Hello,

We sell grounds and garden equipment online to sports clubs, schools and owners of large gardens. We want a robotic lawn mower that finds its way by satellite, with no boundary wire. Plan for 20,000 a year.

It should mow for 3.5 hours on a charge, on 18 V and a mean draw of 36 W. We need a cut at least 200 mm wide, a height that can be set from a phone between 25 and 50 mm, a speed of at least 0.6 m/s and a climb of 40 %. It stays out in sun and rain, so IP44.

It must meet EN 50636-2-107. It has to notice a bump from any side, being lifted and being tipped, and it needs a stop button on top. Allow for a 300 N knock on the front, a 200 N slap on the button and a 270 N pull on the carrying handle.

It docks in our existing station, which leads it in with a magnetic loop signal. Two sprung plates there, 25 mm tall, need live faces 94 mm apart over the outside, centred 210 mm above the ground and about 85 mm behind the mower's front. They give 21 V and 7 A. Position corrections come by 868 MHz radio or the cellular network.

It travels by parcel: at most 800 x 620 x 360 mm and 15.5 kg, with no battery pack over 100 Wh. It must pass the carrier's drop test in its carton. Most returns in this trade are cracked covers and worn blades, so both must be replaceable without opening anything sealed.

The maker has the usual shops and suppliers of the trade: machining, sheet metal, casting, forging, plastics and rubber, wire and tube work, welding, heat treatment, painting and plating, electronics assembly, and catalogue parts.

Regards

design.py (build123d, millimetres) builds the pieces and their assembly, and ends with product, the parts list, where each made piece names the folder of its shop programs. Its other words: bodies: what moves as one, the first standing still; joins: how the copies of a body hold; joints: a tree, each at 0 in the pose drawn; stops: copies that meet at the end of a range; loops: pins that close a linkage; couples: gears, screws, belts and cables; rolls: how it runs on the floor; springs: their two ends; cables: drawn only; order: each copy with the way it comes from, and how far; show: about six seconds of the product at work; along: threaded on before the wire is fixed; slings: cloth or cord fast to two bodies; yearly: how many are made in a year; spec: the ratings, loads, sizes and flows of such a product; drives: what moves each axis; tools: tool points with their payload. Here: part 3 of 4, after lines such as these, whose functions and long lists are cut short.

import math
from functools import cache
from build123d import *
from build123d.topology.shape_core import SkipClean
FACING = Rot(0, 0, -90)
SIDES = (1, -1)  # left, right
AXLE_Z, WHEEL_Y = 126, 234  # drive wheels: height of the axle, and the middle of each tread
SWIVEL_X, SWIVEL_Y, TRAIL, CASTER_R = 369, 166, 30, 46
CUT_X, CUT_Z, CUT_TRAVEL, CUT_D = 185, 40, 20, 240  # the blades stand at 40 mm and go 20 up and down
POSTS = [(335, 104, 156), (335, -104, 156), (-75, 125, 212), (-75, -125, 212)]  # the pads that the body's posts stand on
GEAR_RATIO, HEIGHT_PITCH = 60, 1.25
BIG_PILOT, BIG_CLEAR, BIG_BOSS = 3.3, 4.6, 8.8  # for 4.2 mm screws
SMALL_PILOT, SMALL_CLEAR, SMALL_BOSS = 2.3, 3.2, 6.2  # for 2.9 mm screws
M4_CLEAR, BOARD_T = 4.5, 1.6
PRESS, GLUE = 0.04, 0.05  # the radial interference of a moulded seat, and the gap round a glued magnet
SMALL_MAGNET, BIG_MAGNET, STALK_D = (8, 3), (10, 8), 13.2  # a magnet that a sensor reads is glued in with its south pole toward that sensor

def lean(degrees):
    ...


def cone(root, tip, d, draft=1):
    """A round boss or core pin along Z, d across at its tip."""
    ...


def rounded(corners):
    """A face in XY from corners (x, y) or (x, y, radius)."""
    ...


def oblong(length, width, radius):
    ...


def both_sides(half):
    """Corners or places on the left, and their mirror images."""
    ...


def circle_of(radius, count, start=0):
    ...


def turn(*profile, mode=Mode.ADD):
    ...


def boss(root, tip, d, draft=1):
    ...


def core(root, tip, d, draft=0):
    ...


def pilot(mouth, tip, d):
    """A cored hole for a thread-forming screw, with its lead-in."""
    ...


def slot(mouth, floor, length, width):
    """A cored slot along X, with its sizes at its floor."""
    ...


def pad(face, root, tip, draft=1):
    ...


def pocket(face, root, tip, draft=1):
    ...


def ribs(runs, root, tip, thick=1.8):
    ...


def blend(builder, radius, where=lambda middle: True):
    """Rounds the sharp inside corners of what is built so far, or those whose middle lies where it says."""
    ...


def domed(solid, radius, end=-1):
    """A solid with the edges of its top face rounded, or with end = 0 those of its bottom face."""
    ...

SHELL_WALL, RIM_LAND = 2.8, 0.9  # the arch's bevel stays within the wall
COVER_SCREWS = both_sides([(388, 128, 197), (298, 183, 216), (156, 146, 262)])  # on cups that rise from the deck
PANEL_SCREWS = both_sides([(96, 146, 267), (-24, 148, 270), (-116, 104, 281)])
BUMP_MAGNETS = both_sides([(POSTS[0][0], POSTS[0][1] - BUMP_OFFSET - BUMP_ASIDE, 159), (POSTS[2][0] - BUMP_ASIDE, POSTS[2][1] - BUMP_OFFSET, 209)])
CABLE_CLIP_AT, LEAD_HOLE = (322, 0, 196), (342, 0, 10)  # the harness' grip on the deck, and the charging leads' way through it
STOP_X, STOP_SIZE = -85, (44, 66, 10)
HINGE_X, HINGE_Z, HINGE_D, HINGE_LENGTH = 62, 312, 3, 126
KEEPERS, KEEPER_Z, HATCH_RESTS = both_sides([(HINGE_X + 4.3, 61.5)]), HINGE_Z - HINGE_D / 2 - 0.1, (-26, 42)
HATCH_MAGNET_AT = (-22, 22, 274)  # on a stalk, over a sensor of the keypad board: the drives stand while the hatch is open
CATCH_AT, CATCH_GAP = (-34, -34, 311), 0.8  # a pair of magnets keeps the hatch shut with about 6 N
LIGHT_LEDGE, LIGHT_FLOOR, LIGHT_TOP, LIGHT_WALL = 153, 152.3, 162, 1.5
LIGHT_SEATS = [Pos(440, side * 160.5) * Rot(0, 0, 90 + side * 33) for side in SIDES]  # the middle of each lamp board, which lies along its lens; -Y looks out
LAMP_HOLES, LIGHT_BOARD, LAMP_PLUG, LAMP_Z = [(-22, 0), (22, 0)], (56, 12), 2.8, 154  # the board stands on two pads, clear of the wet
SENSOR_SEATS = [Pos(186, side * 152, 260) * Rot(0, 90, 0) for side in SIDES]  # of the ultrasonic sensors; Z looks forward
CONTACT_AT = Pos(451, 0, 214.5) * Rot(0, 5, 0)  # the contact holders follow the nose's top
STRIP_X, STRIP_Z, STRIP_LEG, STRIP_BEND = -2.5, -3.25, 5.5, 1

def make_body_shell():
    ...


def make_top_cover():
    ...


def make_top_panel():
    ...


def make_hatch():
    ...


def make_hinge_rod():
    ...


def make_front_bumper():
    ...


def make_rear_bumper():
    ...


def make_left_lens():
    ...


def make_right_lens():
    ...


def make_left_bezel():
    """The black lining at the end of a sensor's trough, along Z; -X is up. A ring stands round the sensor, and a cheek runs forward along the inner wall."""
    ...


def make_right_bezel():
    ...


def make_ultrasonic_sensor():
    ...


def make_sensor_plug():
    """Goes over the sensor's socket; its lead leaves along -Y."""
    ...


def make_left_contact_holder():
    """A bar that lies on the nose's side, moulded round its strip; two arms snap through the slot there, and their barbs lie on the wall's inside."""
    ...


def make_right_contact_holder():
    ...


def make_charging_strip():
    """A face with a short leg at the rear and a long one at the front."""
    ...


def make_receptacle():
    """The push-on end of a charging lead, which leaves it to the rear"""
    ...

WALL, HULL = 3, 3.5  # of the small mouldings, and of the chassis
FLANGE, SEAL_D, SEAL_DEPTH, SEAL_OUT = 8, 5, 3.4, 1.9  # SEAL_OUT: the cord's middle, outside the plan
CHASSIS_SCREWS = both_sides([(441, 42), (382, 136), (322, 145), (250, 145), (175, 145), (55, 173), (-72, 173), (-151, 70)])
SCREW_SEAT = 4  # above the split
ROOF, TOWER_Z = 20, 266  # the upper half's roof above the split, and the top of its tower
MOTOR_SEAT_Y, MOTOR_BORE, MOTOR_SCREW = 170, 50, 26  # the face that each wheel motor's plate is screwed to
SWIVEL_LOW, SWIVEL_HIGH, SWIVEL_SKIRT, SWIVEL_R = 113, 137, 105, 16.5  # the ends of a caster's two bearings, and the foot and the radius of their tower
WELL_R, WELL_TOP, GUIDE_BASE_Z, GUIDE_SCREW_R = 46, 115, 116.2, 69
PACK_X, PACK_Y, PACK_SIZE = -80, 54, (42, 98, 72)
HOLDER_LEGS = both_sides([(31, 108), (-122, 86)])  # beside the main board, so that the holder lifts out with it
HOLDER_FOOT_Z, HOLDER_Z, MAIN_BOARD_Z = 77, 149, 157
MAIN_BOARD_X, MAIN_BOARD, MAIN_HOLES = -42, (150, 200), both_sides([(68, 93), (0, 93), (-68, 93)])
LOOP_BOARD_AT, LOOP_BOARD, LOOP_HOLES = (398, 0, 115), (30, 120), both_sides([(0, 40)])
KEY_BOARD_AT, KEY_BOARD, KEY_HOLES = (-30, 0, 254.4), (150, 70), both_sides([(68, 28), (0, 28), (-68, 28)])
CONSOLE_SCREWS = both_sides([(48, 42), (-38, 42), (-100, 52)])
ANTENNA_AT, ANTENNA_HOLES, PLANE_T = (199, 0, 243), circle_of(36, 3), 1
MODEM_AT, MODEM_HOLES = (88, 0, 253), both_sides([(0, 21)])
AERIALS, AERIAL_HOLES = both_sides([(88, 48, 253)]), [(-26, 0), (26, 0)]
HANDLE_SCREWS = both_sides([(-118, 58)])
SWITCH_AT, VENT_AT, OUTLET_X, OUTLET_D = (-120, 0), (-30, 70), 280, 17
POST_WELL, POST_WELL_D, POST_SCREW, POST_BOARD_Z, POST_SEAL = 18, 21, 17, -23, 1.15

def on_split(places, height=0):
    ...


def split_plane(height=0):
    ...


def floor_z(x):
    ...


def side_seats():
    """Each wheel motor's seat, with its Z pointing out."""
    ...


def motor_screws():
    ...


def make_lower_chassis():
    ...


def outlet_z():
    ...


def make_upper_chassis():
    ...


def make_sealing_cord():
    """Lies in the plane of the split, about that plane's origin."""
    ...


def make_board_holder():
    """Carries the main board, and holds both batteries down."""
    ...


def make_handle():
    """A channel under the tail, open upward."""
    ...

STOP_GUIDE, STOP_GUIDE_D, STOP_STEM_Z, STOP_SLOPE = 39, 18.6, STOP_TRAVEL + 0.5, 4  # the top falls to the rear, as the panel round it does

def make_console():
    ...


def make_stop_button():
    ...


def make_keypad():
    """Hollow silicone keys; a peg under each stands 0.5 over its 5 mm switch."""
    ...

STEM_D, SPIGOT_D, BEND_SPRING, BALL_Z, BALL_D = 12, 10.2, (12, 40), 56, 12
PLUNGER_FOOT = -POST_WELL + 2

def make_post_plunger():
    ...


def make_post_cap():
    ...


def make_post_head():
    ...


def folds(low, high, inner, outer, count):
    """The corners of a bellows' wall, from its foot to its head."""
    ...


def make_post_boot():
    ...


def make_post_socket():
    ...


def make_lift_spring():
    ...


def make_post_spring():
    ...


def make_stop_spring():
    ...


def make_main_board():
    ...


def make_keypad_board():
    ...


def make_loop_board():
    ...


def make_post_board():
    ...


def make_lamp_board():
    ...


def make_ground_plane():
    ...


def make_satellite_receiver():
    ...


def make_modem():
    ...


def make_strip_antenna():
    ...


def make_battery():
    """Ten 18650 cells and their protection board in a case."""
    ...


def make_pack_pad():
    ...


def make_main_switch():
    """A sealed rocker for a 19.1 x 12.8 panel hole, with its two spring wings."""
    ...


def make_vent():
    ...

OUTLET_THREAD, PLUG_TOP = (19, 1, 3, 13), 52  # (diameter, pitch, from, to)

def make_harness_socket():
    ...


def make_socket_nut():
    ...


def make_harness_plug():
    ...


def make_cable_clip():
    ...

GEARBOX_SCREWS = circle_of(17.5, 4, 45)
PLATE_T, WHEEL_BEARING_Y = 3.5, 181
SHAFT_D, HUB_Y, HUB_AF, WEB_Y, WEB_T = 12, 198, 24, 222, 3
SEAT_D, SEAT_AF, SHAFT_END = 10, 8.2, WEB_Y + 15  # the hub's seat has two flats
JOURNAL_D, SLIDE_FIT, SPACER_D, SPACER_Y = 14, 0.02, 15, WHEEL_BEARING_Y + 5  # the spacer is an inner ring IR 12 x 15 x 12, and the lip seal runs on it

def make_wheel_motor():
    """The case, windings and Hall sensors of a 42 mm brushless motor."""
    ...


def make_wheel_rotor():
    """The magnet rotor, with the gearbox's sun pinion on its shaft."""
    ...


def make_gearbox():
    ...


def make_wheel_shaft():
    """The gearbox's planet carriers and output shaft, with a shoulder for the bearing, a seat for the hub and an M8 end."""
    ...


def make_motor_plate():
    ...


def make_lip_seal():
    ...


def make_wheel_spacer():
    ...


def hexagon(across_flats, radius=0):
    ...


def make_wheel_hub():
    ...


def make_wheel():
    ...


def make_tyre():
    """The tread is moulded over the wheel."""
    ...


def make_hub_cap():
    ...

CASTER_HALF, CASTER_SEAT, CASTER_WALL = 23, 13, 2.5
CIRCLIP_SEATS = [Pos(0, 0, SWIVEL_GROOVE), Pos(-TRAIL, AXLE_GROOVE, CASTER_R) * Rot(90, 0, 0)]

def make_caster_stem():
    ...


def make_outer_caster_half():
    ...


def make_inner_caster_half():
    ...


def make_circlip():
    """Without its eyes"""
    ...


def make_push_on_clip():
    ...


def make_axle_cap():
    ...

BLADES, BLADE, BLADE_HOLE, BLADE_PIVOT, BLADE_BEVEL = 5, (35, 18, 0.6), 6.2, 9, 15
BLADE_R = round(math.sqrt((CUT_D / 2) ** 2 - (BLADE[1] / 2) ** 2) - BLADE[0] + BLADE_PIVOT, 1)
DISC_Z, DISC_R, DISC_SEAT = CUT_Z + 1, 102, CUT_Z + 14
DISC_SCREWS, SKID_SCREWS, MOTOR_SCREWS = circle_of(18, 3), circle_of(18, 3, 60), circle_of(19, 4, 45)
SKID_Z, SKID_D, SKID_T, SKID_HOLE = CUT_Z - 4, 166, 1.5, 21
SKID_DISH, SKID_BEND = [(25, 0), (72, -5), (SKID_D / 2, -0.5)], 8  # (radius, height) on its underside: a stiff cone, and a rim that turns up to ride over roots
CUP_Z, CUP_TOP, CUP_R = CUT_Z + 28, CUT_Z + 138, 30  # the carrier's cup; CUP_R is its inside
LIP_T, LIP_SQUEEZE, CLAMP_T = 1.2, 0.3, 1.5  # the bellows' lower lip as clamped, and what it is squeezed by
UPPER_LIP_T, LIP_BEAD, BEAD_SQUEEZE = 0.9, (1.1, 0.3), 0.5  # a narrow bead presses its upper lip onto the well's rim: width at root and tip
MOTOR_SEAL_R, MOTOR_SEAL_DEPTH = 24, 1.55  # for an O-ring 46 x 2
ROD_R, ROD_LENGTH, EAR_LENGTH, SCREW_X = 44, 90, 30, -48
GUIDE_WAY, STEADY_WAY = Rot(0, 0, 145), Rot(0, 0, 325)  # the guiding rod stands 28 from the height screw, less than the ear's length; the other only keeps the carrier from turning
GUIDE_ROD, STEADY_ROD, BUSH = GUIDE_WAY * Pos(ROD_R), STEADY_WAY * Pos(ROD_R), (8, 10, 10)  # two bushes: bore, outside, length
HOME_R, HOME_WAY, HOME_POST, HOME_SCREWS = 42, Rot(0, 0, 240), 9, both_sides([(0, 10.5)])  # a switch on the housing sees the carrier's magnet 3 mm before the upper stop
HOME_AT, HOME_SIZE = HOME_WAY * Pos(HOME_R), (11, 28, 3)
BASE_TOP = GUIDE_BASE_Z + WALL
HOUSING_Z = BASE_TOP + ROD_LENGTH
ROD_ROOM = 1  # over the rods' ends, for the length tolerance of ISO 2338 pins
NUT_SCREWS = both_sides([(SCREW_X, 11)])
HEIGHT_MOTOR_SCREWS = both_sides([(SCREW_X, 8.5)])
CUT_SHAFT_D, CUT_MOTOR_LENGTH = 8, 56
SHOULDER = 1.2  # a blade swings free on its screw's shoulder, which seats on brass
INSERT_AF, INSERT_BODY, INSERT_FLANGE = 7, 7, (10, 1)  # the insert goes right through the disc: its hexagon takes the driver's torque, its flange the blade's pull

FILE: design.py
def make_blade():
    length, width, t = BLADE
    with BuildPart() as blade:
        with BuildSketch(Plane.YZ.offset(-BLADE_PIVOT)):
            Polygon((-width / 2, 0), (width / 2, 0), (width / 2 - t / lean(BLADE_BEVEL), t), (t / lean(BLADE_BEVEL) - width / 2, t), align=None)
        extrude(amount=length)
        core(-1, 1, BLADE_HOLE)
    return blade.part


BLADE_HEAD = [(0, -2.4), (4.4, -2.4), (5, -1.8), (5, 0), (3, 0), (3, SHOULDER)]
BLADE_THREAD, BLADE_SLOT = (4, 0.7, SHOULDER + INSERT_BODY + 0.6, SHOULDER + 0.8), (1.2, 1.2)  # (diameter, pitch, from, to), (width, depth)


def rolled_from(d, pitch):
    """The radius of the blank that a thread is rolled on."""
    return round((d - 0.65 * pitch) / 2, 2)


def make_blade_screw():
    (d, pitch, tip, last), crown = BLADE_THREAD, BLADE_HEAD[0][1]
    with BuildPart() as screw:
        turn(*BLADE_HEAD, (rolled_from(d, pitch), SHOULDER), (rolled_from(d, pitch), last), (d / 2, last), (d / 2, tip), (0, tip))
        pocket(Face.make_rect(12, BLADE_SLOT[0]), crown, crown + BLADE_SLOT[1], 0)
    return screw.part


def make_cutting_disc():
    low, high = DISC_Z, DISC_SEAT
    with BuildPart() as disc:
        turn((6.6, high - WALL), (32, high - WALL), (78, low), (DISC_R, low), (DISC_R + 0.2, low + 6), (DISC_R - 2.2, low + 6), (DISC_R - 2.4, low + WALL), (78.3, low + WALL), (32.3, high), (6.6, high))
        with PolarLocations(BLADE_R, BLADES):
            boss(low + 1, low + INSERT_BODY, 13.6)
            pocket(hexagon(INSERT_AF - 2 * PRESS, 0.5), low - 1, low + INSERT_BODY + 1, 0)
        with Locations(*DISC_SCREWS):
            core(high - 4, high + 1, M4_CLEAR)
    return disc.part


SKID_BEARING_Z = SKID_Z + SKID_T
HUB_LOW, HUB_TOP = SKID_BEARING_Z + 0.2, DISC_SEAT + 13.5
HUB_PIN_Z, HUB_PIN_D = DISC_SEAT + 8.5, 3  # a spring pin through hub and shaft drives the disc and keeps it on
HUB_SPIGOT_D, HUB_NECK_D, HUB_FLANGE_D, HUB_FLANGE_T, HUB_BOSS_D, HUB_EDGE = 10, 13, 45, 5, 16, 0.4  # the spigot takes a bearing 6000
HUB_BORE_DEPTH, HUB_TAP_DEPTH, HUB_DRILL_DEPTH = 12, 8.2, 10


def drill_point(d):
    return d / 2 / lean(59)


def blind_hole(mouth, way, d, depth, drill, drill_depth):
    """A reamed or tapped hole along Z, and the rest of the drilled one behind it."""
    steps = [(0, 0), (d / 2, 0), (d / 2, depth), (drill / 2, depth), (drill / 2, drill_depth), (0, drill_depth + drill_point(drill))]
    turn(*((r, mouth + way * z) for r, z in steps), mode=Mode.SUBTRACT)


def pin_hole():
    add(Solid.make_cylinder(HUB_PIN_D / 2, 2 * HUB_BOSS_D, Plane((-HUB_BOSS_D, 0, HUB_PIN_Z), z_dir=(1, 0, 0))), mode=Mode.SUBTRACT)


def hub_underside():
    spigot, neck, flange, seat, e = HUB_SPIGOT_D / 2, HUB_NECK_D / 2, HUB_FLANGE_D / 2, SKID_BEARING_Z + 8, HUB_EDGE
    return [(spigot - e, HUB_LOW), (spigot, HUB_LOW + e), (spigot, seat), (neck - e, seat), (neck, seat + e), (neck, DISC_SEAT), (flange - e, DISC_SEAT), (flange, DISC_SEAT + e)]


def hub_top():
    r, flange, face, e = HUB_BOSS_D / 2, HUB_FLANGE_D / 2, DISC_SEAT + HUB_FLANGE_T, HUB_EDGE
    return [(r - e, HUB_TOP), (r, HUB_TOP - e), (r, face), (flange - e, face), (flange, face - e)]


def make_disc_hub():
    with BuildPart() as hub:
        turn((0, HUB_LOW), *hub_underside(), *hub_top()[::-1], (0, HUB_TOP))
        blind_hole(HUB_TOP, -1, CUT_SHAFT_D, HUB_BORE_DEPTH, CUT_SHAFT_D - 0.2, HUB_BORE_DEPTH + 0.6)
        blind_hole(HUB_LOW, 1, 4, HUB_TAP_DEPTH, 3.3, HUB_DRILL_DEPTH)
        with Locations(*DISC_SCREWS):
            core(DISC_SEAT, DISC_SEAT + HUB_FLANGE_T, 4)
        pin_hole()
    return hub.part


def skid_side(above, reach, back):
    """What lies between a face of the skid plate and a level back, out to a radius; above: 0 for its underside, its thickness for its top."""
    (r0, z0), (r1, z1), (r2, z2) = SKID_DISH
    cone_slope, rim_slope = (z1 - z0) / (r1 - r0), (z2 - z1) / (r2 - r1)
    cone_z, rim_z = (z1 + above * math.hypot(1, slope) for slope in (cone_slope, rim_slope))
    crest, trough = r1 + (z0 + above - cone_z) / cone_slope, r1 + (rim_z - cone_z) / (cone_slope - rim_slope)
    corners = [(0, back), (0, z0 + above), (crest, z0 + above, SKID_BEND + above), (trough, cone_z + cone_slope * (trough - r1), SKID_BEND + SKID_T - above), (reach, rim_z + rim_slope * (reach - r1)), (reach, back)]
    return Solid.revolve(Plane.XZ * rounded(corners), 360, Axis.Z)


def make_skid_plate():
    with BuildPart() as plate:
        add(skid_side(0, SKID_D / 2, 10))
        add(skid_side(SKID_T, SKID_D / 2 + 1, 12), mode=Mode.SUBTRACT)
        core(-1, SKID_T + 1, SKID_HOLE)
        with Locations(*SKID_SCREWS):
            core(-1, SKID_T + 1, SMALL_CLEAR)
    return plate.part


def make_skid_hub():
    low = SKID_BEARING_Z
    with BuildPart() as hub:
        turn((13.4, low), (24, low), (24, low + 2.5), (15.9, low + 2.5), (15.7, low + 9.8), (11.4, low + 9.8), (11.4, low + 8), (13 - PRESS, low + 8), (13 - PRESS, low + 0.4))
        with Locations(*SKID_SCREWS):
            boss(low + 1, low + 8, SMALL_BOSS - 0.4)
            pilot(low, low + 9, SMALL_PILOT)
    return hub.part


def make_bearing_cover():
    top = SKID_Z
    with BuildPart() as cover:
        turn((0, top - 4.5), (9, top - 4.5), (12.5, top - 1.6), (23.5, top - 1.6), (23.5, top), (12, top), (8.4, top - 3), (0, top - 3))
        with Locations(*SKID_SCREWS):
            core(top - 2, top + 1, SMALL_CLEAR)
    return cover.part

def make_cutting_motor():
    face = CUP_Z + WALL
    with BuildPart() as stator:
        turn((4.05, face - 2), (10.9, face - 2), (10.9, face), (28.5, face), (28.5, face + CUT_MOTOR_LENGTH - 2), (26.5, face + CUT_MOTOR_LENGTH), (0, face + CUT_MOTOR_LENGTH), (0, face + 51), (4.05, face + 51), (4.05, face + 42), (14.5, face + 42), (14.5, face + 10), (4.05, face + 10))
        with Locations(*MOTOR_SCREWS):
            core(face, face + 7, 4)
    return stator.part


def make_cutting_rotor():
    face, r, end = CUP_Z + WALL, CUT_SHAFT_D / 2, HUB_TOP - HUB_BORE_DEPTH + 0.5
    with BuildPart() as rotor:
        turn((0, end), (r - 0.5, end), (r - 0.01, end + 0.5), (r - 0.01, face + 10.2), (14, face + 10.2), (14, face + 41.8), (r, face + 41.8), (r, face + 50.9), (0, face + 50.9))
        pin_hole()
    return rotor.part


@cache
def carrier_blank():
    """The motor carrier as moulded, before the bore for its bushes is drilled and reamed."""
    top, outer = CUP_TOP, CUP_R + 2.5
    with BuildPart() as carrier:
        with BuildSketch(Plane.XY.offset(top - WALL)):
            Circle(outer + 2)
            with Locations(GUIDE_WAY):
                SlotCenterToCenter(2 * ROD_R, 17.6)
            with Locations(HOME_WAY * Pos(HOME_R / 2)):
                SlotCenterToCenter(HOME_R, 14)
            with Locations((SCREW_X / 2 - 4, 0)):
                RectangleRounded(8 - SCREW_X, 31, 5)
        extrude(amount=WALL)
        boss(top - 1, CUP_Z, 2 * outer, 0.6)
        boss(CUP_Z + 1, CUP_Z - LIP_T, 50)
        for way, d in ((GUIDE_WAY, 15), (STEADY_WAY, 13.4)):
            with Locations(way):
                with Locations((ROD_R, 0)):
                    boss(top - 1, top - EAR_LENGTH, d, 0.6)
                ribs([((outer, 0), (ROD_R - 5.8, 0))], top - 1, top - EAR_LENGTH + 2, 3)
        with Locations(HOME_AT):
            boss(top - 1, top + HOME_POST, 11.2)
            core(top + HOME_POST + 1, top + HOME_POST - SMALL_MAGNET[1], SMALL_MAGNET[0] + 2 * GLUE)
            core(top - WALL - 1, top + HOME_POST - SMALL_MAGNET[1] - 2, 6.6, 1)
        ribs([((3 - outer, side * 14.4), (SCREW_X + 8, side * 14.4)) for side in SIDES], top - 1, top - 12, 2)
        core(top, CUP_Z + WALL, 2 * CUP_R, 0.6)
        core(CUP_Z - 2, CUP_Z + 4, 22)
        with Locations(*MOTOR_SCREWS):
            core(CUP_Z - 2, CUP_Z + 4, M4_CLEAR)
        inner, outer, floor = MOTOR_SEAL_R - 1.35, MOTOR_SEAL_R + 1.35, CUP_Z + WALL
        turn((inner, floor), (inner, floor - MOTOR_SEAL_DEPTH), (outer, floor - MOTOR_SEAL_DEPTH), (outer, floor), mode=Mode.SUBTRACT)
        with Locations(GUIDE_ROD):
            core(top, top - EAR_LENGTH, BUSH[1] - 1.4, 0.6)
        with Locations(STEADY_ROD):  # takes up the scatter of the rods' distance
            slot(top, top - EAR_LENGTH, BUSH[0] + 0.8, BUSH[0] + 0.2)
        with Locations((SCREW_X, 0)):
            core(top - 4, top + 1, 13)
        with Locations(*NUT_SCREWS):
            core(top - 4, top + 1, SMALL_CLEAR)
    return carrier.part


def make_motor_carrier():
    with BuildPart() as carrier:
        add(carrier_blank())
        with Locations(GUIDE_ROD):
            core(CUP_TOP + 1, CUP_TOP - EAR_LENGTH - 1, BUSH[1])
    return carrier.part


NUT_TOP, NUT_LENGTH = CUP_TOP - WALL, 14


@cache
def height_nut_blank():
    with BuildPart() as nut:
        pad(oblong(13.6, 29, 5), 0, -2.5, 0)
        boss(-1, -NUT_LENGTH, 12.6)
        with Locations(*both_sides([(0, NUT_SCREWS[0][1])])):
            boss(-1, -8, SMALL_BOSS - 0.4)
            pilot(0, -9, SMALL_PILOT)
        core(1, -NUT_LENGTH - 1, 6.4, 0.6)
    return nut.part


def make_height_nut():
    with BuildPart() as nut:
        add(height_nut_blank())
        core(1, -NUT_LENGTH - 1, 8)
    return nut.part


SCREW_FOOT, SCREW_THREAD, SCREW_HEAD = (5, 7), (8, HEIGHT_PITCH, 10, 76.5), (10, 78, 89.7)  # (diameter, top), (diameter, pitch, from, to), (diameter, from, to), above the guide's base
SCREW_SOCKET = (4.08, 1.54, 9.2)  # diameter, its flat from the axis, depth: it slides on the motor's shaft, so foot and head take all the thrust to base and housing


def height_screw_ends():
    """The profiles below and above the thread."""
    (foot_d, foot), (d, pitch, first, _), (head_d, under, top) = SCREW_FOOT, SCREW_THREAD, SCREW_HEAD
    blank = rolled_from(d, pitch)
    return ([(0, 0.1), (foot_d / 2 - 0.5, 0.1), (foot_d / 2, 0.6), (foot_d / 2, foot + 1), (blank, first)],
            [(blank, under), (head_d / 2 - 0.4, under), (head_d / 2, under + 0.4), (head_d / 2, top - 0.4), (head_d / 2 - 0.4, top), (0, top)])


def make_height_screw():
    (d, _, first, last), (foot, head), (socket, flat, depth) = SCREW_THREAD, height_screw_ends(), SCREW_SOCKET
    with BuildPart() as screw:
        turn(*foot, (d / 2, first), (d / 2, last), (head[0][0], last), *head)
        with BuildSketch(Plane.XY.offset(SCREW_HEAD[2])):
            Circle(socket / 2)
            with Locations((-flat - 1, 0)):
                Rectangle(2, socket, mode=Mode.SUBTRACT)
        extrude(amount=-depth, mode=Mode.SUBTRACT)
    return screw.part


def make_height_motor():
    with BuildPart() as motor:
        turn((2.05, -2), (3.4, -2), (3.4, 0), (12.5, 0), (12.5, 20), (12.2, 20), (12.2, 40), (11, 40), (11, 46), (0, 46), (0, 14), (6.1, 14), (6.1, 8), (2.05, 8))
        with Locations(*both_sides([(0, HEIGHT_MOTOR_SCREWS[0][1])])):
            core(0, 6, 3)
    return motor.part


def make_height_motor_shaft():
    with BuildPart() as shaft:
        turn((0, -11.5), (1.6, -11.5), (1.99, -11), (1.99, 8.1), (6, 8.1), (6, 13.9), (0, 13.9))
        with Locations((-2.5, 0)):
            pocket(Face.make_rect(2, 4), -12, -2.2, 0)
    return shaft.part


def guide_plan(radius):
    with BuildSketch() as plan:
        Circle(radius)
        for angle in (45, 135):
            SlotCenterToCenter(2 * GUIDE_SCREW_R, 13, rotation=angle)
    return plan.face()


def make_guide_base():
    """Clamps the bellows' upper lip; carries the guide rods and the foot of the height screw."""
    stop = CUP_TOP - EAR_LENGTH - CUT_TRAVEL
    with BuildPart() as base:
        pad(guide_plan(65), GUIDE_BASE_Z, BASE_TOP, 0)
        with Locations(GUIDE_ROD, STEADY_ROD):
            boss(BASE_TOP - 1, stop, 13)
            turn((0, stop), (4.4, stop), (4 - PRESS, stop - 0.6), (4 - PRESS, BASE_TOP), (0, BASE_TOP), mode=Mode.SUBTRACT)
        with Locations((SCREW_X, 0)):
            boss(BASE_TOP - 1, BASE_TOP + SCREW_FOOT[1], 10)
            pilot(BASE_TOP + SCREW_FOOT[1], BASE_TOP, SCREW_FOOT[0] + 0.2)
        with Locations(*circle_of(57, 3)):  # centre the housing
            boss(BASE_TOP - 1, BASE_TOP + 3, 3.6, 4)
        core(GUIDE_BASE_Z - 1, BASE_TOP + 1, 2 * CUP_R + 9.4)
        with Locations(*circle_of(GUIDE_SCREW_R, 4, 45)):
            core(GUIDE_BASE_Z - 1, BASE_TOP + 1, BIG_CLEAR)
    return base.part


def make_guide_housing():
    stop = CUP_TOP + CUT_TRAVEL
    with BuildPart() as housing:
        pad(guide_plan(63.5), BASE_TOP, BASE_TOP + 2.5, 0)
        add(domed(cone(BASE_TOP + 1, HOUSING_Z + WALL, 120.6, 0.8), 4))
        core(BASE_TOP, HOUSING_Z, 115.8, 0.8)
        with Locations(GUIDE_ROD, STEADY_ROD):
            boss(HOUSING_Z + 1, stop, 13)
        with Locations(HOME_AT), Locations(*HOME_SCREWS):
            boss(HOUSING_Z + 1, HOUSING_Z - 4.5, SMALL_BOSS - 0.6)
        blend(housing, 1.4, lambda middle: middle.Z > BASE_TOP + 2.4)
        with Locations(GUIDE_ROD):
            turn((0, stop), (4.6, stop), (4.14, stop + 0.6), (4.02, HOUSING_Z + ROD_ROOM), (0, HOUSING_Z + ROD_ROOM), mode=Mode.SUBTRACT)
        with Locations(STEADY_ROD):  # takes up the scatter of the rods' distance
            slot(stop, HOUSING_Z + ROD_ROOM, 8.7, 8.04)
        core(HOUSING_Z - 1, HOUSING_Z + 4, 56)  # for the cutting motor's cable
        with Locations((SCREW_X, 0)):
            core(HOUSING_Z - 1, HOUSING_Z + 4, 7)
        with Locations(HOME_AT), Locations(*HOME_SCREWS):
            pilot(HOUSING_Z + WALL, HOUSING_Z - 5, SMALL_PILOT)
        with Locations(*HEIGHT_MOTOR_SCREWS):
            core(HOUSING_Z - 1, HOUSING_Z + 4, 3.4)
        with Locations(*circle_of(GUIDE_SCREW_R, 4, 45)):
            core(BASE_TOP - 1, BASE_TOP + 4, BIG_CLEAR)
    return housing.part


def make_home_switch():
    with BuildPart() as switch:
        pad(oblong(*HOME_SIZE[:2], 3), 0, HOME_SIZE[2], 0)
        with Locations(*HOME_SCREWS):
            core(-1, HOME_SIZE[2] + 1, SMALL_CLEAR)
    return switch.part


def bellows_lines():
    """The cutting bellows' inside and outside, from the lower lip to the upper."""
    low, wall = CUP_Z - LIP_T, 1.2
    high, crest, bead_r, (root, tip) = WELL_TOP + UPPER_LIP_T, GUIDE_BASE_Z + BEAD_SQUEEZE, WELL_R + WALL / 2, LIP_BEAD
    bead = [(bead_r - root / 2, high), (bead_r - tip / 2, crest), (bead_r + tip / 2, crest), (bead_r + root / 2, high)]
    middle = folds(CUP_Z + 2, WELL_TOP - 2, 35, 43.4, 4)
    return ([(25.2, CUP_Z + LIP_SQUEEZE), (34, CUP_Z + LIP_SQUEEZE), *middle, (36, high), *bead, (WELL_R + 6, high)],
            [(25.2, low), (34.8, low), *((r + wall + 0.6, z) for r, z in middle), (37.6, WELL_TOP), (WELL_R + 6, WELL_TOP)])


def make_cutting_bellows():
    inside, outside = bellows_lines()
    with BuildPart() as bellows:
        turn(*inside, *outside[::-1])
    return bellows.part


CLAMP_D = (26, 68)


def make_bellows_clamp():
    with BuildPart() as clamp:
        with BuildSketch():
            Circle(CLAMP_D[1] / 2)
            Circle(CLAMP_D[0] / 2, mode=Mode.SUBTRACT)
            with Locations(*MOTOR_SCREWS):
                Circle(M4_CLEAR / 2, mode=Mode.SUBTRACT)
        extrude(amount=CLAMP_T)
    return clamp.part


# ---------------------------------------------------------------- standard parts
def screw(d, length, head_d, head_h, point=0.0, flat=False):
    """The head stands on z = 0 and has a six-sided recess."""
    tip = [(0.1 * d, -length), (d / 2, point - length)] if point else [(0.39 * d, -length), (d / 2, 0.12 * d - length)]
    crown = [(head_d / 2, 0.9 * head_h), (0.45 * head_d, head_h)] if flat else [(head_d / 2, 0.55 * head_h if point else 0.2 * head_h), (0.3 * head_d, head_h)]
    with BuildPart() as part:
        turn((0, -length), *tip, (d / 2, 0), (head_d / 2, 0), *crown, (0, head_h))
        pocket(hexagon(0.62 * d), head_h, 0.35 * head_h, 0)
    return part.part


def ring(bore, outside, height):
    with BuildPart() as part:
        turn((bore / 2, 0), (outside / 2, 0), (outside / 2, height), (bore / 2, height))
    return part.part


def bearing(bore, outside, width, land):
    """A sealed ball bearing's inner and outer ring; land is the inner ring's outside."""
    return ring(bore, land, width), ring(land + 0.4, outside, width)


def pin(d, length, edge):
    with BuildPart() as part:
        turn((0, 0), (d / 2 - edge, 0), (d / 2, edge), (d / 2, length - edge), (d / 2 - edge, length), (0, length))
    return part.part


def make_spring_pin():
    """Without its slit"""
    r, half = HUB_PIN_D / 2 + 0.02, HUB_BOSS_D / 2
    with BuildPart() as part:
        turn((0.9, -half), (r - 0.2, -half), (r, 0.6 - half), (r, half - 0.6), (r - 0.2, half), (0.9, half))
    return part.part


def make_wheel_nut():
    with BuildPart() as nut:
        pad(hexagon(13), 0, 6.8, 0)
        turn((0, 6), (6.1, 6), (6.1, 6.8), (5.2, 9.2), (0, 9.2))
        core(0, 9.2, 8)
    return nut.part


def make_insert():
    with BuildPart() as insert:
        pad(hexagon(INSERT_AF, 0.5), 0, INSERT_BODY, 0)
        boss(INSERT_BODY, INSERT_BODY + INSERT_FLANGE[1], INSERT_FLANGE[0], 0)
        core(0, INSERT_BODY + INSERT_FLANGE[1], BLADE_THREAD[0])
    return insert.part


def o_ring(bore, cord):
    with BuildPart() as part:
        Torus((bore + cord) / 2, cord / 2)
    return part.part


# ---------------------------------------------------------------- where the pieces stand
FLIP = Rot(180, 0, 0)
DRIVES = side_seats()
SHAFTS = [seat * Rot(0, 0, angle) for seat, angle in zip(DRIVES, (210, 30))]
WHEELS = [shaft * Pos(0, 0, WHEEL_Y) for shaft in SHAFTS]
SWIVELS = [Pos(SWIVEL_X, side * SWIVEL_Y) for side in SIDES]
CASTER_OUTSIDES, CASTER_INSIDES = ([swivel * Pos(-TRAIL, 0, CASTER_R) * Rot(angle, 0, 0) for swivel in SWIVELS] for angle in (90, -90))
CUTTER, LEAD_SCREW = Pos(CUT_X), Pos(CUT_X + SCREW_X, 0, BASE_TOP)
HOME_SEAT = CUTTER * HOME_AT * Pos(0, 0, HOUSING_Z + WALL)
SENSOR_PLUGS = [seat * Rot(0, 0, angle) for seat, angle in zip(SENSOR_SEATS, (0, 180))]  # both leads leave inboard
STRIP_SEATS = [CONTACT_AT * Pos(0, 0, STRIP_Z) * side for side in (Rot(), FLIP)]
BLADE_SEATS = [CUTTER * Rot(0, 0, 360 * k / BLADES) * Pos(BLADE_R, 0, DISC_Z - SHOULDER) for k in range(BLADES)]
POST_SEATS = [Pos(post) * Rot(0, 0, 180 * (post[1] > 0)) for post in POSTS]  # each sensor board's plug lies inboard
TOWER, STOP = Pos(0, 0, TOWER_Z), Pos(STOP_X, 0, TOWER_Z)
MAIN_SEAT, OUTLET = Pos(MAIN_BOARD_X, 0, MAIN_BOARD_Z), Pos(OUTLET_X, 0, outlet_z())


def at(places, z):
    return [Pos(x, y, z) for x, y in places]


if __name__ == "__main__":
    big_screw, small_screw = screw(4.2, 13, 8, 3.49, 3.36), screw(2.9, 9.5, 5.5, 2.41, 2.32)
    short_m4, long_m4, m3_screw = screw(4, 8, 7.6, 2.2), screw(4, 10, 7.6, 2.2), screw(3, 8, 5.7, 1.65)
    inner_6000, outer_6000 = bearing(10, 26, 8, 15.1)
    inner_6800, outer_6800 = bearing(10, 19, 5, 12.9)
    inner_6801, outer_6801 = bearing(12, 21, 5, 14.9)
    small_magnet, big_magnet, circlip, wheel, tyre = pin(*SMALL_MAGNET, 0.15), pin(*BIG_MAGNET, 0.15), make_circlip(), make_wheel(), make_tyre()
    assembly = Compound(children=[
        make_lower_chassis(),  # Lower chassis-1
        make_upper_chassis(),  # Upper chassis-1
        split_plane(-SEAL_DEPTH / 2).location * make_sealing_cord(),  # Sealing cord-1
        *[Pos(place) * big_screw for place in on_split(CHASSIS_SCREWS, SCREW_SEAT)],  # Chassis screw
        make_handle(),  # Handle-1
        *[place * FLIP * big_screw for place in at(HANDLE_SCREWS, floor_z(0) - WALL)],  # Handle screw
        Pos(*SWITCH_AT, floor_z(0)) * Rot(180, 0, 90) * make_main_switch(),  # Main switch-1
        Pos(*VENT_AT, floor_z(0)) * FLIP * make_vent(),  # Vent-1
        OUTLET * make_harness_socket(),  # Harness socket-1
        OUTLET * Pos(0, 0, -WALL) * make_socket_nut(),  # Socket nut-1
        OUTLET * make_harness_plug(),  # Harness plug-1

        *[seat * make_wheel_motor() for seat in DRIVES],  # Wheel motor stator
        *[seat * make_wheel_rotor() for seat in DRIVES],  # Wheel motor rotor
        *[seat * make_gearbox() for seat in DRIVES],  # Gearbox housing
        *[seat * make_wheel_shaft() for seat in SHAFTS],  # Gearbox output shaft
        *[seat * make_motor_plate() for seat in DRIVES],  # Motor plate
        *[seat * place * ring(4.1, 7.2, 1) for seat in DRIVES for place in at(GEARBOX_SCREWS, MOTOR_SEAT_Y + PLATE_T)],  # Sealing washer
        *[seat * place * long_m4 for seat in DRIVES for place in at(GEARBOX_SCREWS, MOTOR_SEAT_Y + PLATE_T + 1)],  # Gearbox screw, thread lock
        *[seat * place * big_screw for seat in DRIVES for place in at(motor_screws(), MOTOR_SEAT_Y + PLATE_T)],  # Motor plate screw
        *[seat * Pos(0, 0, MOTOR_SEAT_Y - 1) * o_ring(50, 2.5) for seat in DRIVES],  # Motor O-ring
        *[seat * Pos(0, 0, WHEEL_BEARING_Y) * outer_6801 for seat in DRIVES],  # Wheel bearing outer ring
        *[seat * Pos(0, 0, WHEEL_BEARING_Y) * inner_6801 for seat in DRIVES],  # Wheel bearing inner ring
        *[seat * Pos(0, 0, SPACER_Y + 0.3) * make_lip_seal() for seat in DRIVES],  # Lip seal
        *[seat * Pos(0, 0, SPACER_Y) * make_wheel_spacer() for seat in SHAFTS],  # Wheel spacer
        *[seat * make_wheel_hub() for seat in SHAFTS],  # Wheel hub
        *[seat * wheel for seat in WHEELS],  # Wheel
        *[seat * tyre for seat in WHEELS],  # Tyre
        *[seat * Pos(0, 0, WEB_Y + WEB_T) * ring(8.4, 24, 2) for seat in SHAFTS],  # Wheel washer
        *[seat * Pos(0, 0, WEB_Y + WEB_T + 2) * make_wheel_nut() for seat in SHAFTS],  # Wheel nut
        *[seat * make_hub_cap() for seat in WHEELS],  # Hub cap

        *[seat * make_caster_stem() for seat in SWIVELS],  # Caster stem
        *[seat * Pos(0, 0, z) * outer_6000 for seat in SWIVELS for z in (SWIVEL_LOW, SWIVEL_HIGH - 8)],  # Swivel bearing outer ring
        *[seat * Pos(0, 0, z) * inner_6000 for seat in SWIVELS for z in (SWIVEL_LOW, SWIVEL_HIGH - 8)],  # Swivel bearing inner ring
        *[seat * CIRCLIP_SEATS[0] * circlip for seat in SWIVELS],  # Swivel circlip
        *[seat * Pos(0, 0, SWIVEL_LOW + 8) * ring(10.2, 14, SWIVEL_HIGH - SWIVEL_LOW - 16) for seat in SWIVELS],  # Swivel spacer
        *[seat * Pos(0, 0, SWIVEL_HIGH) * make_push_on_clip() for seat in SWIVELS],  # Swivel clip
        *[seat * make_outer_caster_half() for seat in CASTER_OUTSIDES],  # Outer caster wheel half
        *[seat * make_inner_caster_half() for seat in CASTER_INSIDES],  # Inner caster wheel half
        *[seat * Pos(0, 0, CASTER_SEAT) * outer_6800 for pair in zip(CASTER_INSIDES, CASTER_OUTSIDES) for seat in pair],  # Caster bearing outer ring
        *[seat * Pos(0, 0, CASTER_SEAT) * inner_6800 for pair in zip(CASTER_INSIDES, CASTER_OUTSIDES) for seat in pair],  # Caster bearing inner ring
        *[seat * CIRCLIP_SEATS[1] * circlip for seat in SWIVELS],  # Axle circlip
        *[seat * Pos(0, 0, CASTER_SEAT + 5) * make_axle_cap() for seat in CASTER_OUTSIDES],  # Axle cap

        CUTTER * make_guide_base(),  # Guide base-1
        *[CUTTER * place * Pos(0, 0, BASE_TOP) * pin(BUSH[0], ROD_LENGTH, 0.8) for place in (GUIDE_ROD, STEADY_ROD)],  # Guide rod
        CUTTER * make_guide_housing(),  # Guide housing-1
        *[CUTTER * place * screw(4.2, 16, 8, 3.49, 3.36) for place in at(circle_of(GUIDE_SCREW_R, 4, 45), BASE_TOP + 2.5)],  # Guide screw
        LEAD_SCREW * Pos(0, 0, ROD_LENGTH + WALL) * make_height_motor(),  # Height motor-1
        LEAD_SCREW * Pos(0, 0, ROD_LENGTH + WALL) * make_height_motor_shaft(),  # Height motor shaft-1
        *[CUTTER * place * FLIP * m3_screw for place in at(HEIGHT_MOTOR_SCREWS, HOUSING_Z)],  # Height motor screw, thread lock
        LEAD_SCREW * make_height_screw(),  # Height lead screw-1
        HOME_SEAT * make_home_switch(),  # Home switch-1
        *[HOME_SEAT * place * small_screw for place in at(HOME_SCREWS, HOME_SIZE[2])],  # Home switch screw
        Pos(CUT_X + SCREW_X, 0, NUT_TOP) * make_height_nut(),  # Height nut-1
        *[CUTTER * place * small_screw for place in at(NUT_SCREWS, CUP_TOP)],  # Height nut screw
        CUTTER * make_motor_carrier(),  # Motor carrier-1
        *[CUTTER * GUIDE_ROD * Pos(0, 0, CUP_TOP - z) * ring(BUSH[0] + 0.08, BUSH[1] + 0.06, BUSH[2]) for z in (BUSH[2], EAR_LENGTH)],  # Guide bush
        CUTTER * HOME_AT * Pos(0, 0, CUP_TOP + HOME_POST - SMALL_MAGNET[1]) * small_magnet,  # Home magnet-1
        CUTTER * make_cutting_bellows(),  # Cutting bellows-1
        CUTTER * Pos(0, 0, CUP_Z - LIP_T - CLAMP_T) * make_bellows_clamp(),  # Bellows clamp-1
        CUTTER * Pos(0, 0, CUP_Z + WALL - MOTOR_SEAL_DEPTH / 2) * o_ring(46, 2),  # Cutting motor O-ring-1
        CUTTER * make_cutting_motor(),  # Cutting motor stator-1
        CUTTER * make_cutting_rotor(),  # Cutting motor rotor-1
        *[CUTTER * place * FLIP * long_m4 for place in at(MOTOR_SCREWS, CUP_Z - LIP_T - CLAMP_T)],  # Cutting motor screw, thread lock
        CUTTER * make_disc_hub(),  # Disc hub-1
        CUTTER * Pos(0, 0, HUB_PIN_Z) * Rot(0, 90, 0) * make_spring_pin(),  # Hub pin-1
        CUTTER * make_cutting_disc(),  # Cutting disc-1
        *[CUTTER * place * FLIP * short_m4 for place in at(DISC_SCREWS, DISC_SEAT - WALL)],  # Disc screw, thread lock
        *[seat * Pos(0, 0, SHOULDER) * make_insert() for seat in BLADE_SEATS],  # Blade insert
        *[seat * make_blade_screw() for seat in BLADE_SEATS],  # Blade screw, thread lock
        *[seat * Pos(0, 0, 0.05) * make_blade() for seat in BLADE_SEATS],  # Blade
        CUTTER * Pos(0, 0, SKID_BEARING_Z) * outer_6000,  # Skid bearing outer ring-1
        CUTTER * Pos(0, 0, SKID_BEARING_Z) * inner_6000,  # Skid bearing inner ring-1
        CUTTER * Pos(0, 0, SKID_BEARING_Z - 1) * ring(4.3, 12, 1),  # Skid washer-1
        CUTTER * Pos(0, 0, SKID_BEARING_Z - 1) * FLIP * short_m4,  # Skid bearing screw, thread lock-1
        CUTTER * make_skid_hub(),  # Skid hub-1
        CUTTER * Pos(0, 0, SKID_Z) * make_skid_plate(),  # Skid plate-1
        CUTTER * make_bearing_cover(),  # Bearing cover-1
        *[CUTTER * place * FLIP * small_screw for place in at(SKID_SCREWS, SKID_Z - 1.6)],  # Skid plate screw

        *[place * make_battery() for place in at(both_sides([(PACK_X, PACK_Y)]), floor_z(0) + HULL)],  # Battery
        *[place * make_pack_pad() for place in at(both_sides([(PACK_X, PACK_Y)]), floor_z(0) + HULL + PACK_SIZE[2])],  # Battery pad
        make_board_holder(),  # Board holder-1
        *[place * big_screw for place in at(HOLDER_LEGS, HOLDER_FOOT_Z + 2.5)],  # Holder screw
        MAIN_SEAT * make_main_board(),  # Main board-1
        *[MAIN_SEAT * place * small_screw for place in at(MAIN_HOLES, BOARD_T)],  # Main board screw
        Pos(LOOP_BOARD_AT) * make_loop_board(),  # Loop sensor board-1
        *[Pos(LOOP_BOARD_AT) * place * small_screw for place in at(LOOP_HOLES, BOARD_T)],  # Loop board screw
        Pos(KEY_BOARD_AT) * make_keypad_board(),  # Keypad board-1
        *[Pos(KEY_BOARD_AT) * place * FLIP * small_screw for place in at(KEY_HOLES, 0)],  # Keypad board screw
        Pos(MODEM_AT) * make_modem(),  # Modem-1
        *[Pos(MODEM_AT) * place * FLIP * small_screw for place in at(MODEM_HOLES, 0)],  # Modem screw
        Pos(AERIALS[0]) * make_strip_antenna(),  # Cellular antenna-1
        Pos(AERIALS[1]) * make_strip_antenna(),  # Radio antenna-1
        *[Pos(aerial) * place * FLIP * small_screw for aerial in AERIALS for place in at(AERIAL_HOLES, 0)],  # Antenna screw
        Pos(ANTENNA_AT) * make_ground_plane(),  # Ground plane-1
        Pos(ANTENNA_AT) * Pos(0, 0, PLANE_T) * make_satellite_receiver(),  # Satellite receiver-1
        *[Pos(ANTENNA_AT) * place * FLIP * small_screw for place in at(ANTENNA_HOLES, 0)],  # Ground plane screw
        TOWER * make_console(),  # Console-1
        TOWER * make_keypad(),  # Keypad-1
        *[TOWER * place * big_screw for place in at(CONSOLE_SCREWS, WALL)],  # Console screw
        STOP * make_stop_button(),  # Stop button-1
        STOP * make_stop_spring(),  # Stop spring-1
        STOP * Pos(0, 0, STOP_STEM_Z) * big_magnet,  # Stop magnet-1

        *[seat * Pos(0, 0, POST_BOARD_Z - BOARD_T) * make_post_board() for seat in POST_SEATS],  # Post sensor board
        *[seat * Pos(side * POST_SCREW, 0, POST_BOARD_Z - BOARD_T) * FLIP * small_screw for seat in POST_SEATS for side in SIDES],  # Post board screw
        *[seat * make_post_plunger() for seat in POST_SEATS],  # Post plunger
        *[seat * Pos(0, 0, -POST_WELL) * small_magnet for seat in POST_SEATS],  # Post magnet
        *[seat * Pos(0, 0, PLUNGER_FOOT) * make_lift_spring() for seat in POST_SEATS],  # Lift spring
        *[seat * Pos(0, 0, -POST_SEAL / 2) * o_ring(22, 1.5) for seat in POST_SEATS],  # Post O-ring
        *[seat * make_post_cap() for seat in POST_SEATS],  # Post cap
        *[seat * Pos(side * POST_SCREW, 0, WALL) * big_screw for seat in POST_SEATS for side in SIDES],  # Post cap screw
        *[seat * Pos(0, 0, BEND_SPRING[0]) * make_post_spring() for seat in POST_SEATS],  # Post spring
        *[seat * make_post_head() for seat in POST_SEATS],  # Post head
        *[seat * make_post_boot() for seat in POST_SEATS],  # Post boot
        *[seat * make_post_socket() for seat in POST_SEATS],  # Post socket

        make_body_shell(),  # Body shell-1
        *[Pos(place) * big_magnet for place in BUMP_MAGNETS],  # Bump magnet
        make_top_cover(),  # Top cover-1
        *[Pos(x, y, z - SHELL_WALL) * FLIP * big_screw for x, y, z in COVER_SCREWS],  # Cover screw
        make_top_panel(),  # Top panel-1
        *[Pos(x, y, z - SHELL_WALL) * FLIP * big_screw for x, y, z in PANEL_SCREWS],  # Panel screw
        make_hatch(),  # Hatch-1
        Pos(HATCH_MAGNET_AT) * big_magnet,  # Hatch magnet-1
        *[Pos(CATCH_AT) * Pos(0, 0, z) * small_magnet for z in (0, -CATCH_GAP - SMALL_MAGNET[1])],  # Catch magnet
        Pos(HINGE_X, 0, HINGE_Z) * Rot(90, 0, 0) * make_hinge_rod(),  # Hinge rod-1
        *[place * FLIP * ring(3.2, 9, 0.8) for place in at(KEEPERS, KEEPER_Z)],  # Hinge washer
        *[place * FLIP * screw(2.9, 6.5, 5.5, 2.41, 2.32) for place in at(KEEPERS, KEEPER_Z - 0.8)],  # Hinge screw
        Pos(CABLE_CLIP_AT) * make_cable_clip(),  # Cable clip-1
        make_front_bumper(),  # Front bumper-1
        make_rear_bumper(),  # Rear bumper-1
        make_left_lens(),  # Left lens-1
        make_right_lens(),  # Right lens-1
        *[seat * Pos(0, 0, LAMP_Z) * make_lamp_board() for seat in LIGHT_SEATS],  # Lamp board
        *[seat * place * FLIP * screw(2.9, 13, 5.5, 2.41, 2.32) for seat in LIGHT_SEATS for place in at(LAMP_HOLES, LIGHT_LEDGE - SHELL_WALL)],  # Lens screw
        SENSOR_SEATS[0] * make_left_bezel(),  # Left sensor bezel-1
        SENSOR_SEATS[1] * make_right_bezel(),  # Right sensor bezel-1
        *[seat * make_ultrasonic_sensor() for seat in SENSOR_SEATS],  # Ultrasonic sensor
        *[seat * make_sensor_plug() for seat in SENSOR_PLUGS],  # Sensor plug

        CONTACT_AT * make_left_contact_holder(),  # Left contact holder-1
        CONTACT_AT * make_right_contact_holder(),  # Right contact holder-1
        *[seat * make_charging_strip() for seat in STRIP_SEATS],  # Charging strip
        *[seat * make_receptacle() for seat in STRIP_SEATS],  # Contact receptacle
    ])
    assembly.locate(FACING)


# ---------------------------------------------------------------- the product
def shop(point):
    """A point or direction of the mower's frame in the shop's."""
    x, y, z = point
    return [round(y, 2), round(-x, 2), round(z, 2)]


def spot(seat, x=0, y=0, z=0):
    return (seat * Pos(x, y, z)).position


def copies(piece, count, first=1):
    return [f"{piece}-{k}" for k in range(first, first + count)]


def made(folder, material, finish, **more):
    return {"folder": folder, "material": material, "finish": finish, **more}


def bought(name, material, finish, grams, **more):
    return {"bought": name, "material": material, "finish": finish, "grams": grams, **more}


def tapped(d, pitch, places, mouth, depth):
    return [{"male": False, "d": d, "pitch": pitch, "from": [x, y, mouth], "to": [x, y, mouth + depth]} for x, y in places]


def male(d, pitch, first, last):
    return [{"male": True, "d": d, "pitch": pitch, "from": [0, 0, first], "to": [0, 0, last]}]


UP, DOWN, FORWARD, BACK, LEFT, RIGHT = (0, 0, 1), (0, 0, -1), (1, 0, 0), (-1, 0, 0), (0, 1, 0), (0, -1, 0)
HANDS = [(1, "left", LEFT, RIGHT), (2, "right", RIGHT, LEFT)]  # number of the copy, name, outward, inward
GREY, ORANGE, BLACK, DARK, SOFT_BLACK = "#6a6c6e plastic", "#ff6a1e plastic", "#1c1c1d plastic", "#3a3b3d plastic", "black rubber"
WHEEL_GEARMOTOR = f"planetary gearbox 42 mm {GEAR_RATIO}:1 on brushless motor 18 V 50 W with Hall sensors"
CUTTING_MOTOR = "brushless motor 57 mm 18 V 60 W with Hall sensors, two sealed ball bearings and a cross-drilled shaft"
HEIGHT_MOTOR = "DC gear motor 25 mm 18 V 3 W 96 rpm 0.3 N m with encoder and suppression capacitors"
BIG_SCREWS = ["Chassis screw", "Handle screw", "Motor plate screw", "Holder screw", "Console screw", "Post cap screw", "Cover screw", "Panel screw"]
SMALL_SCREWS = ["Height nut screw", "Skid plate screw", "Main board screw", "Loop board screw", "Keypad board screw", "Modem screw", "Antenna screw", "Ground plane screw", "Post board screw", "Home switch screw"]
BEARINGS = {"Wheel bearing": (6801, 6), "Swivel bearing": (6000, 19), "Caster bearing": (6800, 5), "Skid bearing": (6000, 19)}  # (size, grams)
CONNECTOR = "sealed circular connector, 10 poles, 5 A each, IP68"

PIECES = {
    "Body shell": made("body_shell", "ASA", GREY),
    "Top cover": made("top_cover", "ASA", ORANGE),
    "Top panel": made("top_panel", "ASA", GREY),
    "Hatch": made("hatch", "ASA", GREY),
    "Hinge rod": made("hinge_rod", "stainless steel 304", "stainless steel"),
    "Front bumper": made("front_bumper", "TPE", BLACK),
    "Rear bumper": made("rear_bumper", "TPE", BLACK),
    "Left lens": made("left_lens", "PC", "#45484c plastic"),
    "Right lens": made("right_lens", "PC", "#45484c plastic"),
    "Left sensor bezel": made("left_bezel", "TPE", BLACK),
    "Right sensor bezel": made("right_bezel", "TPE", BLACK),
    "Left contact holder": made("left_contact_holder", "ASA", BLACK),
    "Right contact holder": made("right_contact_holder", "ASA", BLACK),
    "Charging strip": made("charging_strip", "phosphor bronze", "phosphor bronze"),
    "Lower chassis": made("lower_chassis", "PP-GF30", DARK),
    "Upper chassis": made("upper_chassis", "PP-GF30", DARK),
    "Handle": made("handle", "PA6-GF30", DARK),
    "Board holder": made("board_holder", "ABS V0", DARK),
    "Console": made("console", "PP-GF30", DARK),
    "Keypad": made("keypad", "silicone", "#9a9c9e plastic"),
    "Stop button": made("stop_button", "ASA", "#d0211c plastic"),
    "Stop spring": made("stop_spring", "stainless steel 304", "stainless steel"),
    "Post plunger": made("post_plunger", "PA6", "white plastic"),
    "Post cap": made("post_cap", "ASA", DARK),
    "Post head": made("post_head", "acetal (POM)", "white plastic"),
    "Post boot": made("post_boot", "rubber EPDM", SOFT_BLACK),
    "Post socket": made("post_socket", "TPU", SOFT_BLACK),
    "Post spring": made("post_spring", "stainless steel 304", "stainless steel"),
    "Lift spring": made("lift_spring", "stainless steel 304", "stainless steel"),
    "Motor plate": made("motor_plate", "PA6-GF30", BLACK),
    "Wheel hub": made("wheel_hub", "sintered stainless steel", "stainless steel"),
    "Wheel": made("wheel", "PP-GF30", "#a9aaab plastic"),
    "Tyre": made("tyre", "TPE", SOFT_BLACK),
    "Hub cap": made("hub_cap", "PA6", "#55575a plastic"),
    "Caster stem": made("caster_stem", "stainless steel 304", "stainless steel"),
    "Outer caster wheel half": made("outer_caster_half", "PA6", BLACK),
    "Inner caster wheel half": made("inner_caster_half", "PA6", BLACK),
    "Guide base": made("guide_base", "PA6-GF30", BLACK),
    "Guide housing": made("guide_housing", "PA6-GF30", BLACK),
    "Motor carrier": made("motor_carrier", "PA6-GF30", BLACK),
    "Height nut": made("height_nut", "acetal (POM)", "white plastic", threads=tapped(8, HEIGHT_PITCH, [(0, 0)], 0, -NUT_LENGTH)),
    "Height lead screw": made("height_screw", "stainless steel 304", "stainless steel", threads=male(*SCREW_THREAD)),
    "Cutting bellows": made("cutting_bellows", "rubber EPDM", SOFT_BLACK),
    "Bellows clamp": made("bellows_clamp", "stainless steel 304", "stainless steel"),
    "Disc hub": made("disc_hub", "aluminium 6061-T6", "aluminium"),
    "Cutting disc": made("cutting_disc", "PA6-GF30", BLACK),
    "Blade": made("blade", "stainless steel 420", "stainless steel"),
    "Blade screw, thread lock": made("blade_screw", "bolt steel 23MnB4", "zinc steel", threads=male(*BLADE_THREAD)),
    "Skid hub": made("skid_hub", "PA6-GF30", BLACK),
    "Skid plate": made("skid_plate", "aluminium 5052-H32", "aluminium"),
    "Bearing cover": made("bearing_cover", "PA6", BLACK),
    "Ground plane": made("ground_plane", "aluminium 5052-H32", "aluminium"),
    "Main board": made("main_board", "FR4", "green plastic"),
    "Keypad board": made("keypad_board", "FR4", "green plastic"),
    "Loop sensor board": made("loop_board", "FR4", "green plastic"),
    "Post sensor board": made("post_board", "FR4", "green plastic"),
    "Lamp board": made("lamp_board", "FR4", "white plastic"),

    "Wheel motor stator": bought(WHEEL_GEARMOTOR, "steel", "black paint", 260),
    "Wheel motor rotor": bought(WHEEL_GEARMOTOR, "steel", "steel", 90),
    "Gearbox housing": bought(WHEEL_GEARMOTOR, "steel", "steel", 170, threads=tapped(4, 0.7, GEARBOX_SCREWS, MOTOR_SEAT_Y, -8)),
    "Gearbox output shaft": bought(WHEEL_GEARMOTOR, "steel", "steel", 200, threads=male(8, 1.25, SHAFT_END, WEB_Y - 1)),
    "Cutting motor stator": bought(CUTTING_MOTOR, "steel", "black paint", 400, threads=tapped(4, 0.7, MOTOR_SCREWS, CUP_Z + WALL, 7)),
    "Cutting motor rotor": bought(CUTTING_MOTOR, "steel", "steel", 150),
    "Height motor": bought(HEIGHT_MOTOR, "steel", "zinc steel", 85, threads=tapped(3, 0.5, both_sides([(0, HEIGHT_MOTOR_SCREWS[0][1])]), 0, 6)),
    "Height motor shaft": bought(HEIGHT_MOTOR, "steel", "steel", 8),
    "Battery": bought("lithium-ion battery pack 18 V 5 Ah with protection board and thermistor", "ABS", BLACK, 560),
    "Satellite receiver": bought("RTK satellite receiver with its antenna, 5 V 0.8 W", "PC", "white plastic", 45),
    "Modem": bought("cellular, Bluetooth and correction radio module, 5 V 2 W", "FR4", "green plastic", 18),
    "Cellular antenna": bought("printed cellular antenna 60 x 14 with its lead", "FR4", BLACK, 3),
    "Radio antenna": bought("printed 868 MHz antenna 60 x 14 with its lead", "FR4", BLACK, 3),
    "Ultrasonic sensor": bought("sealed ultrasonic distance sensor 14 mm, 5 V, with a 3-pole socket", "aluminium", "black paint", 7),
    "Sensor plug": bought("sealed push-on angled plug, 3 poles", "PA6", BLACK, 1),
    "Contact receptacle": bought("insulated flag receptacle 2.8 x 0.5 for 1.5 mm2, 14 A", "brass C260", "red plastic", 0.6),
    "Home switch": bought("flange-mount Hall switch 3.3 V, 20 mT, with its lead", "PA6", BLACK, 2),
    "Main switch": bought("sealed snap-in rocker switch 24 V 16 A IP65 with its gasket", "PA6", BLACK, 5),
    "Vent": bought("snap-in membrane vent with its O-ring, for a 12 mm hole", "PA6", BLACK, 2),
    "Harness socket": bought(f"panel socket with its O-ring, of a {CONNECTOR}", "PA6", BLACK, 9, threads=male(OUTLET_D, 1, 0, -12) + male(*OUTLET_THREAD[:2], *OUTLET_THREAD[:1:-1])),
    "Socket nut": bought("panel nut M17 x 1", "PA6", BLACK, 1, threads=tapped(OUTLET_D, 1, [(0, 0)], 0, -4.5)),
    "Harness plug": bought(f"cable plug with its screw collar and cable grip, of a {CONNECTOR}", "PA6", BLACK, 16, threads=tapped(*OUTLET_THREAD[:2], [(0, 0)], OUTLET_THREAD[2] + 2, 8)),
    "Cable clip": bought("push-mount cable clip for a 7 mm cable and a 4.6 mm hole", "PA6", BLACK, 1),
    "Battery pad": bought("self-adhesive EPDM foam pad 80 x 30 x 3", "foam", SOFT_BLACK, 1),
    "Sealing cord": bought("EPDM foam sealing cord 5 mm", "foam", SOFT_BLACK, 15),
    "Motor O-ring": {"bought": "ORING 50x2.5"},
    "Cutting motor O-ring": {"bought": "ORING 46x2"},
    "Post O-ring": {"bought": "ORING 22x1.5"},
    "Sealing washer": bought("bonded sealing washer M4, steel with a rubber lip", "stainless steel", "stainless steel", 0.2),
    "Lip seal": bought("radial shaft seal 15 x 22 x 4", "rubber NBR", SOFT_BLACK, 2),
    "Wheel spacer": bought("hardened and ground inner ring IR 12 x 15 x 12, plated against rust", "steel", "zinc steel", 5.8),
    "Swivel spacer": bought("spacer sleeve 10.2 x 14 x 8", "aluminium", "aluminium", 1.6),
    "Swivel clip": bought("push-on retaining clip for a 10 mm shaft", "stainless steel", "stainless steel", 1),
    **{name: bought("circlip DIN 471 10 x 1", "stainless steel", "stainless steel", 0.4, flexible=True) for name in ("Swivel circlip", "Axle circlip")},
    "Axle cap": bought("capped push-on retaining clip for a 10 mm shaft", "stainless steel", "black paint", 2),
    "Guide rod": {"bought": "ISO2338 8x90"},
    "Guide bush": bought("self-lubricating polymer plain bush 8 x 10 x 10", "acetal (POM)", "#d8d060 plastic", 0.4),
    "Hub pin": bought("spring pin ISO 8752 3 x 16", "stainless steel", "stainless steel", 0.5),
    "Blade insert": bought("flanged hexagon press-in insert M4 x 8", "brass C360", "brass", 2.5, threads=tapped(*BLADE_THREAD[:2], [(0, 0)], 0, INSERT_BODY + INSERT_FLANGE[1])),
    **{name: {"bought": "MAGNET 10x8"} for name in ("Stop magnet", "Hatch magnet", "Bump magnet")},
    **{name: {"bought": "MAGNET 8x3"} for name in ("Post magnet", "Home magnet", "Catch magnet")},
    "Wheel washer": bought("large washer ISO 7093 M8", "stainless steel", "stainless steel", 6),
    "Wheel nut": {"bought": "ISO7040 M8"},
    "Skid washer": bought("large washer ISO 7093 M4", "stainless steel", "stainless steel", 1),
    "Hinge washer": bought("large washer ISO 7093 M3", "stainless steel", "stainless steel", 0.4),
    "Gearbox screw, thread lock": {"bought": "ISO7380 M4x10"},
    "Cutting motor screw, thread lock": {"bought": "ISO7380 M4x10"},
    "Disc screw, thread lock": {"bought": "ISO7380 M4x8"},
    "Skid bearing screw, thread lock": {"bought": "ISO7380 M4x8"},
    "Height motor screw, thread lock": {"bought": "ISO7380 M3x8"},
    "Guide screw": {"bought": "TAPPING 4.2x16"},
    "Hinge screw": {"bought": "TAPPING 2.9x6.5"},
    "Lens screw": {"bought": "TAPPING 2.9x13"},
    **{name: {"bought": "TAPPING 4.2x13"} for name in BIG_SCREWS},
    **{name: {"bought": "TAPPING 2.9x9.5"} for name in SMALL_SCREWS},
    **{f"{name} {which} ring": bought(f"sealed ball bearing {size}-2RS", "steel", "steel", round(share * grams, 1)) for name, (size, grams) in BEARINGS.items() for which, share in (("inner", 0.4), ("outer", 0.6))},
}

BODIES = {
    "chassis": ["Lower chassis-1"],
    "height screw": ["Height lead screw-1", "Height motor shaft-1"],
    "carrier": ["Motor carrier-1", *copies("Guide bush", 2), "Home magnet-1", "Height nut-1", *copies("Height nut screw", 2), "Cutting motor stator-1", "Cutting motor O-ring-1", *copies("Cutting motor screw, thread lock", 4), "Bellows clamp-1"],
    "disc": ["Cutting motor rotor-1", "Disc hub-1", "Hub pin-1", "Cutting disc-1", *copies("Disc screw, thread lock", 3), *copies("Blade insert", BLADES),
             *copies("Blade screw, thread lock", BLADES), "Skid bearing inner ring-1", "Skid washer-1", "Skid bearing screw, thread lock-1"],
    **{f"blade {k}": [f"Blade-{k}"] for k in range(1, BLADES + 1)},
    "skid plate": ["Skid plate-1", "Skid hub-1", "Skid bearing outer ring-1", "Bearing cover-1", *copies("Skid plate screw", 3)],
    "posts": [*copies("Post plunger", 4), *copies("Post magnet", 4), *copies("Post spring", 4)],
    "body": ["Body shell-1", "Top cover-1", "Top panel-1", *copies("Cover screw", 6), *copies("Panel screw", 6), "Front bumper-1", "Rear bumper-1", "Left lens-1", "Right lens-1",
             *copies("Lamp board", 2), *copies("Lens screw", 4), "Left sensor bezel-1", "Right sensor bezel-1", *copies("Ultrasonic sensor", 2), "Left contact holder-1",
             "Right contact holder-1", *copies("Charging strip", 2), *copies("Post socket", 4), *copies("Bump magnet", 4),
             *copies("Sensor plug", 2), *copies("Contact receptacle", 2), "Catch magnet-2", "Hinge rod-1", *copies("Hinge washer", 2), *copies("Hinge screw", 2), "Cable clip-1"],
    **{f"post head {k}": [f"Post head-{k}"] for k in range(1, 5)},
    "hatch": ["Hatch-1", "Hatch magnet-1", "Catch magnet-1"],
    "stop button": ["Stop button-1", "Stop magnet-1"],
}
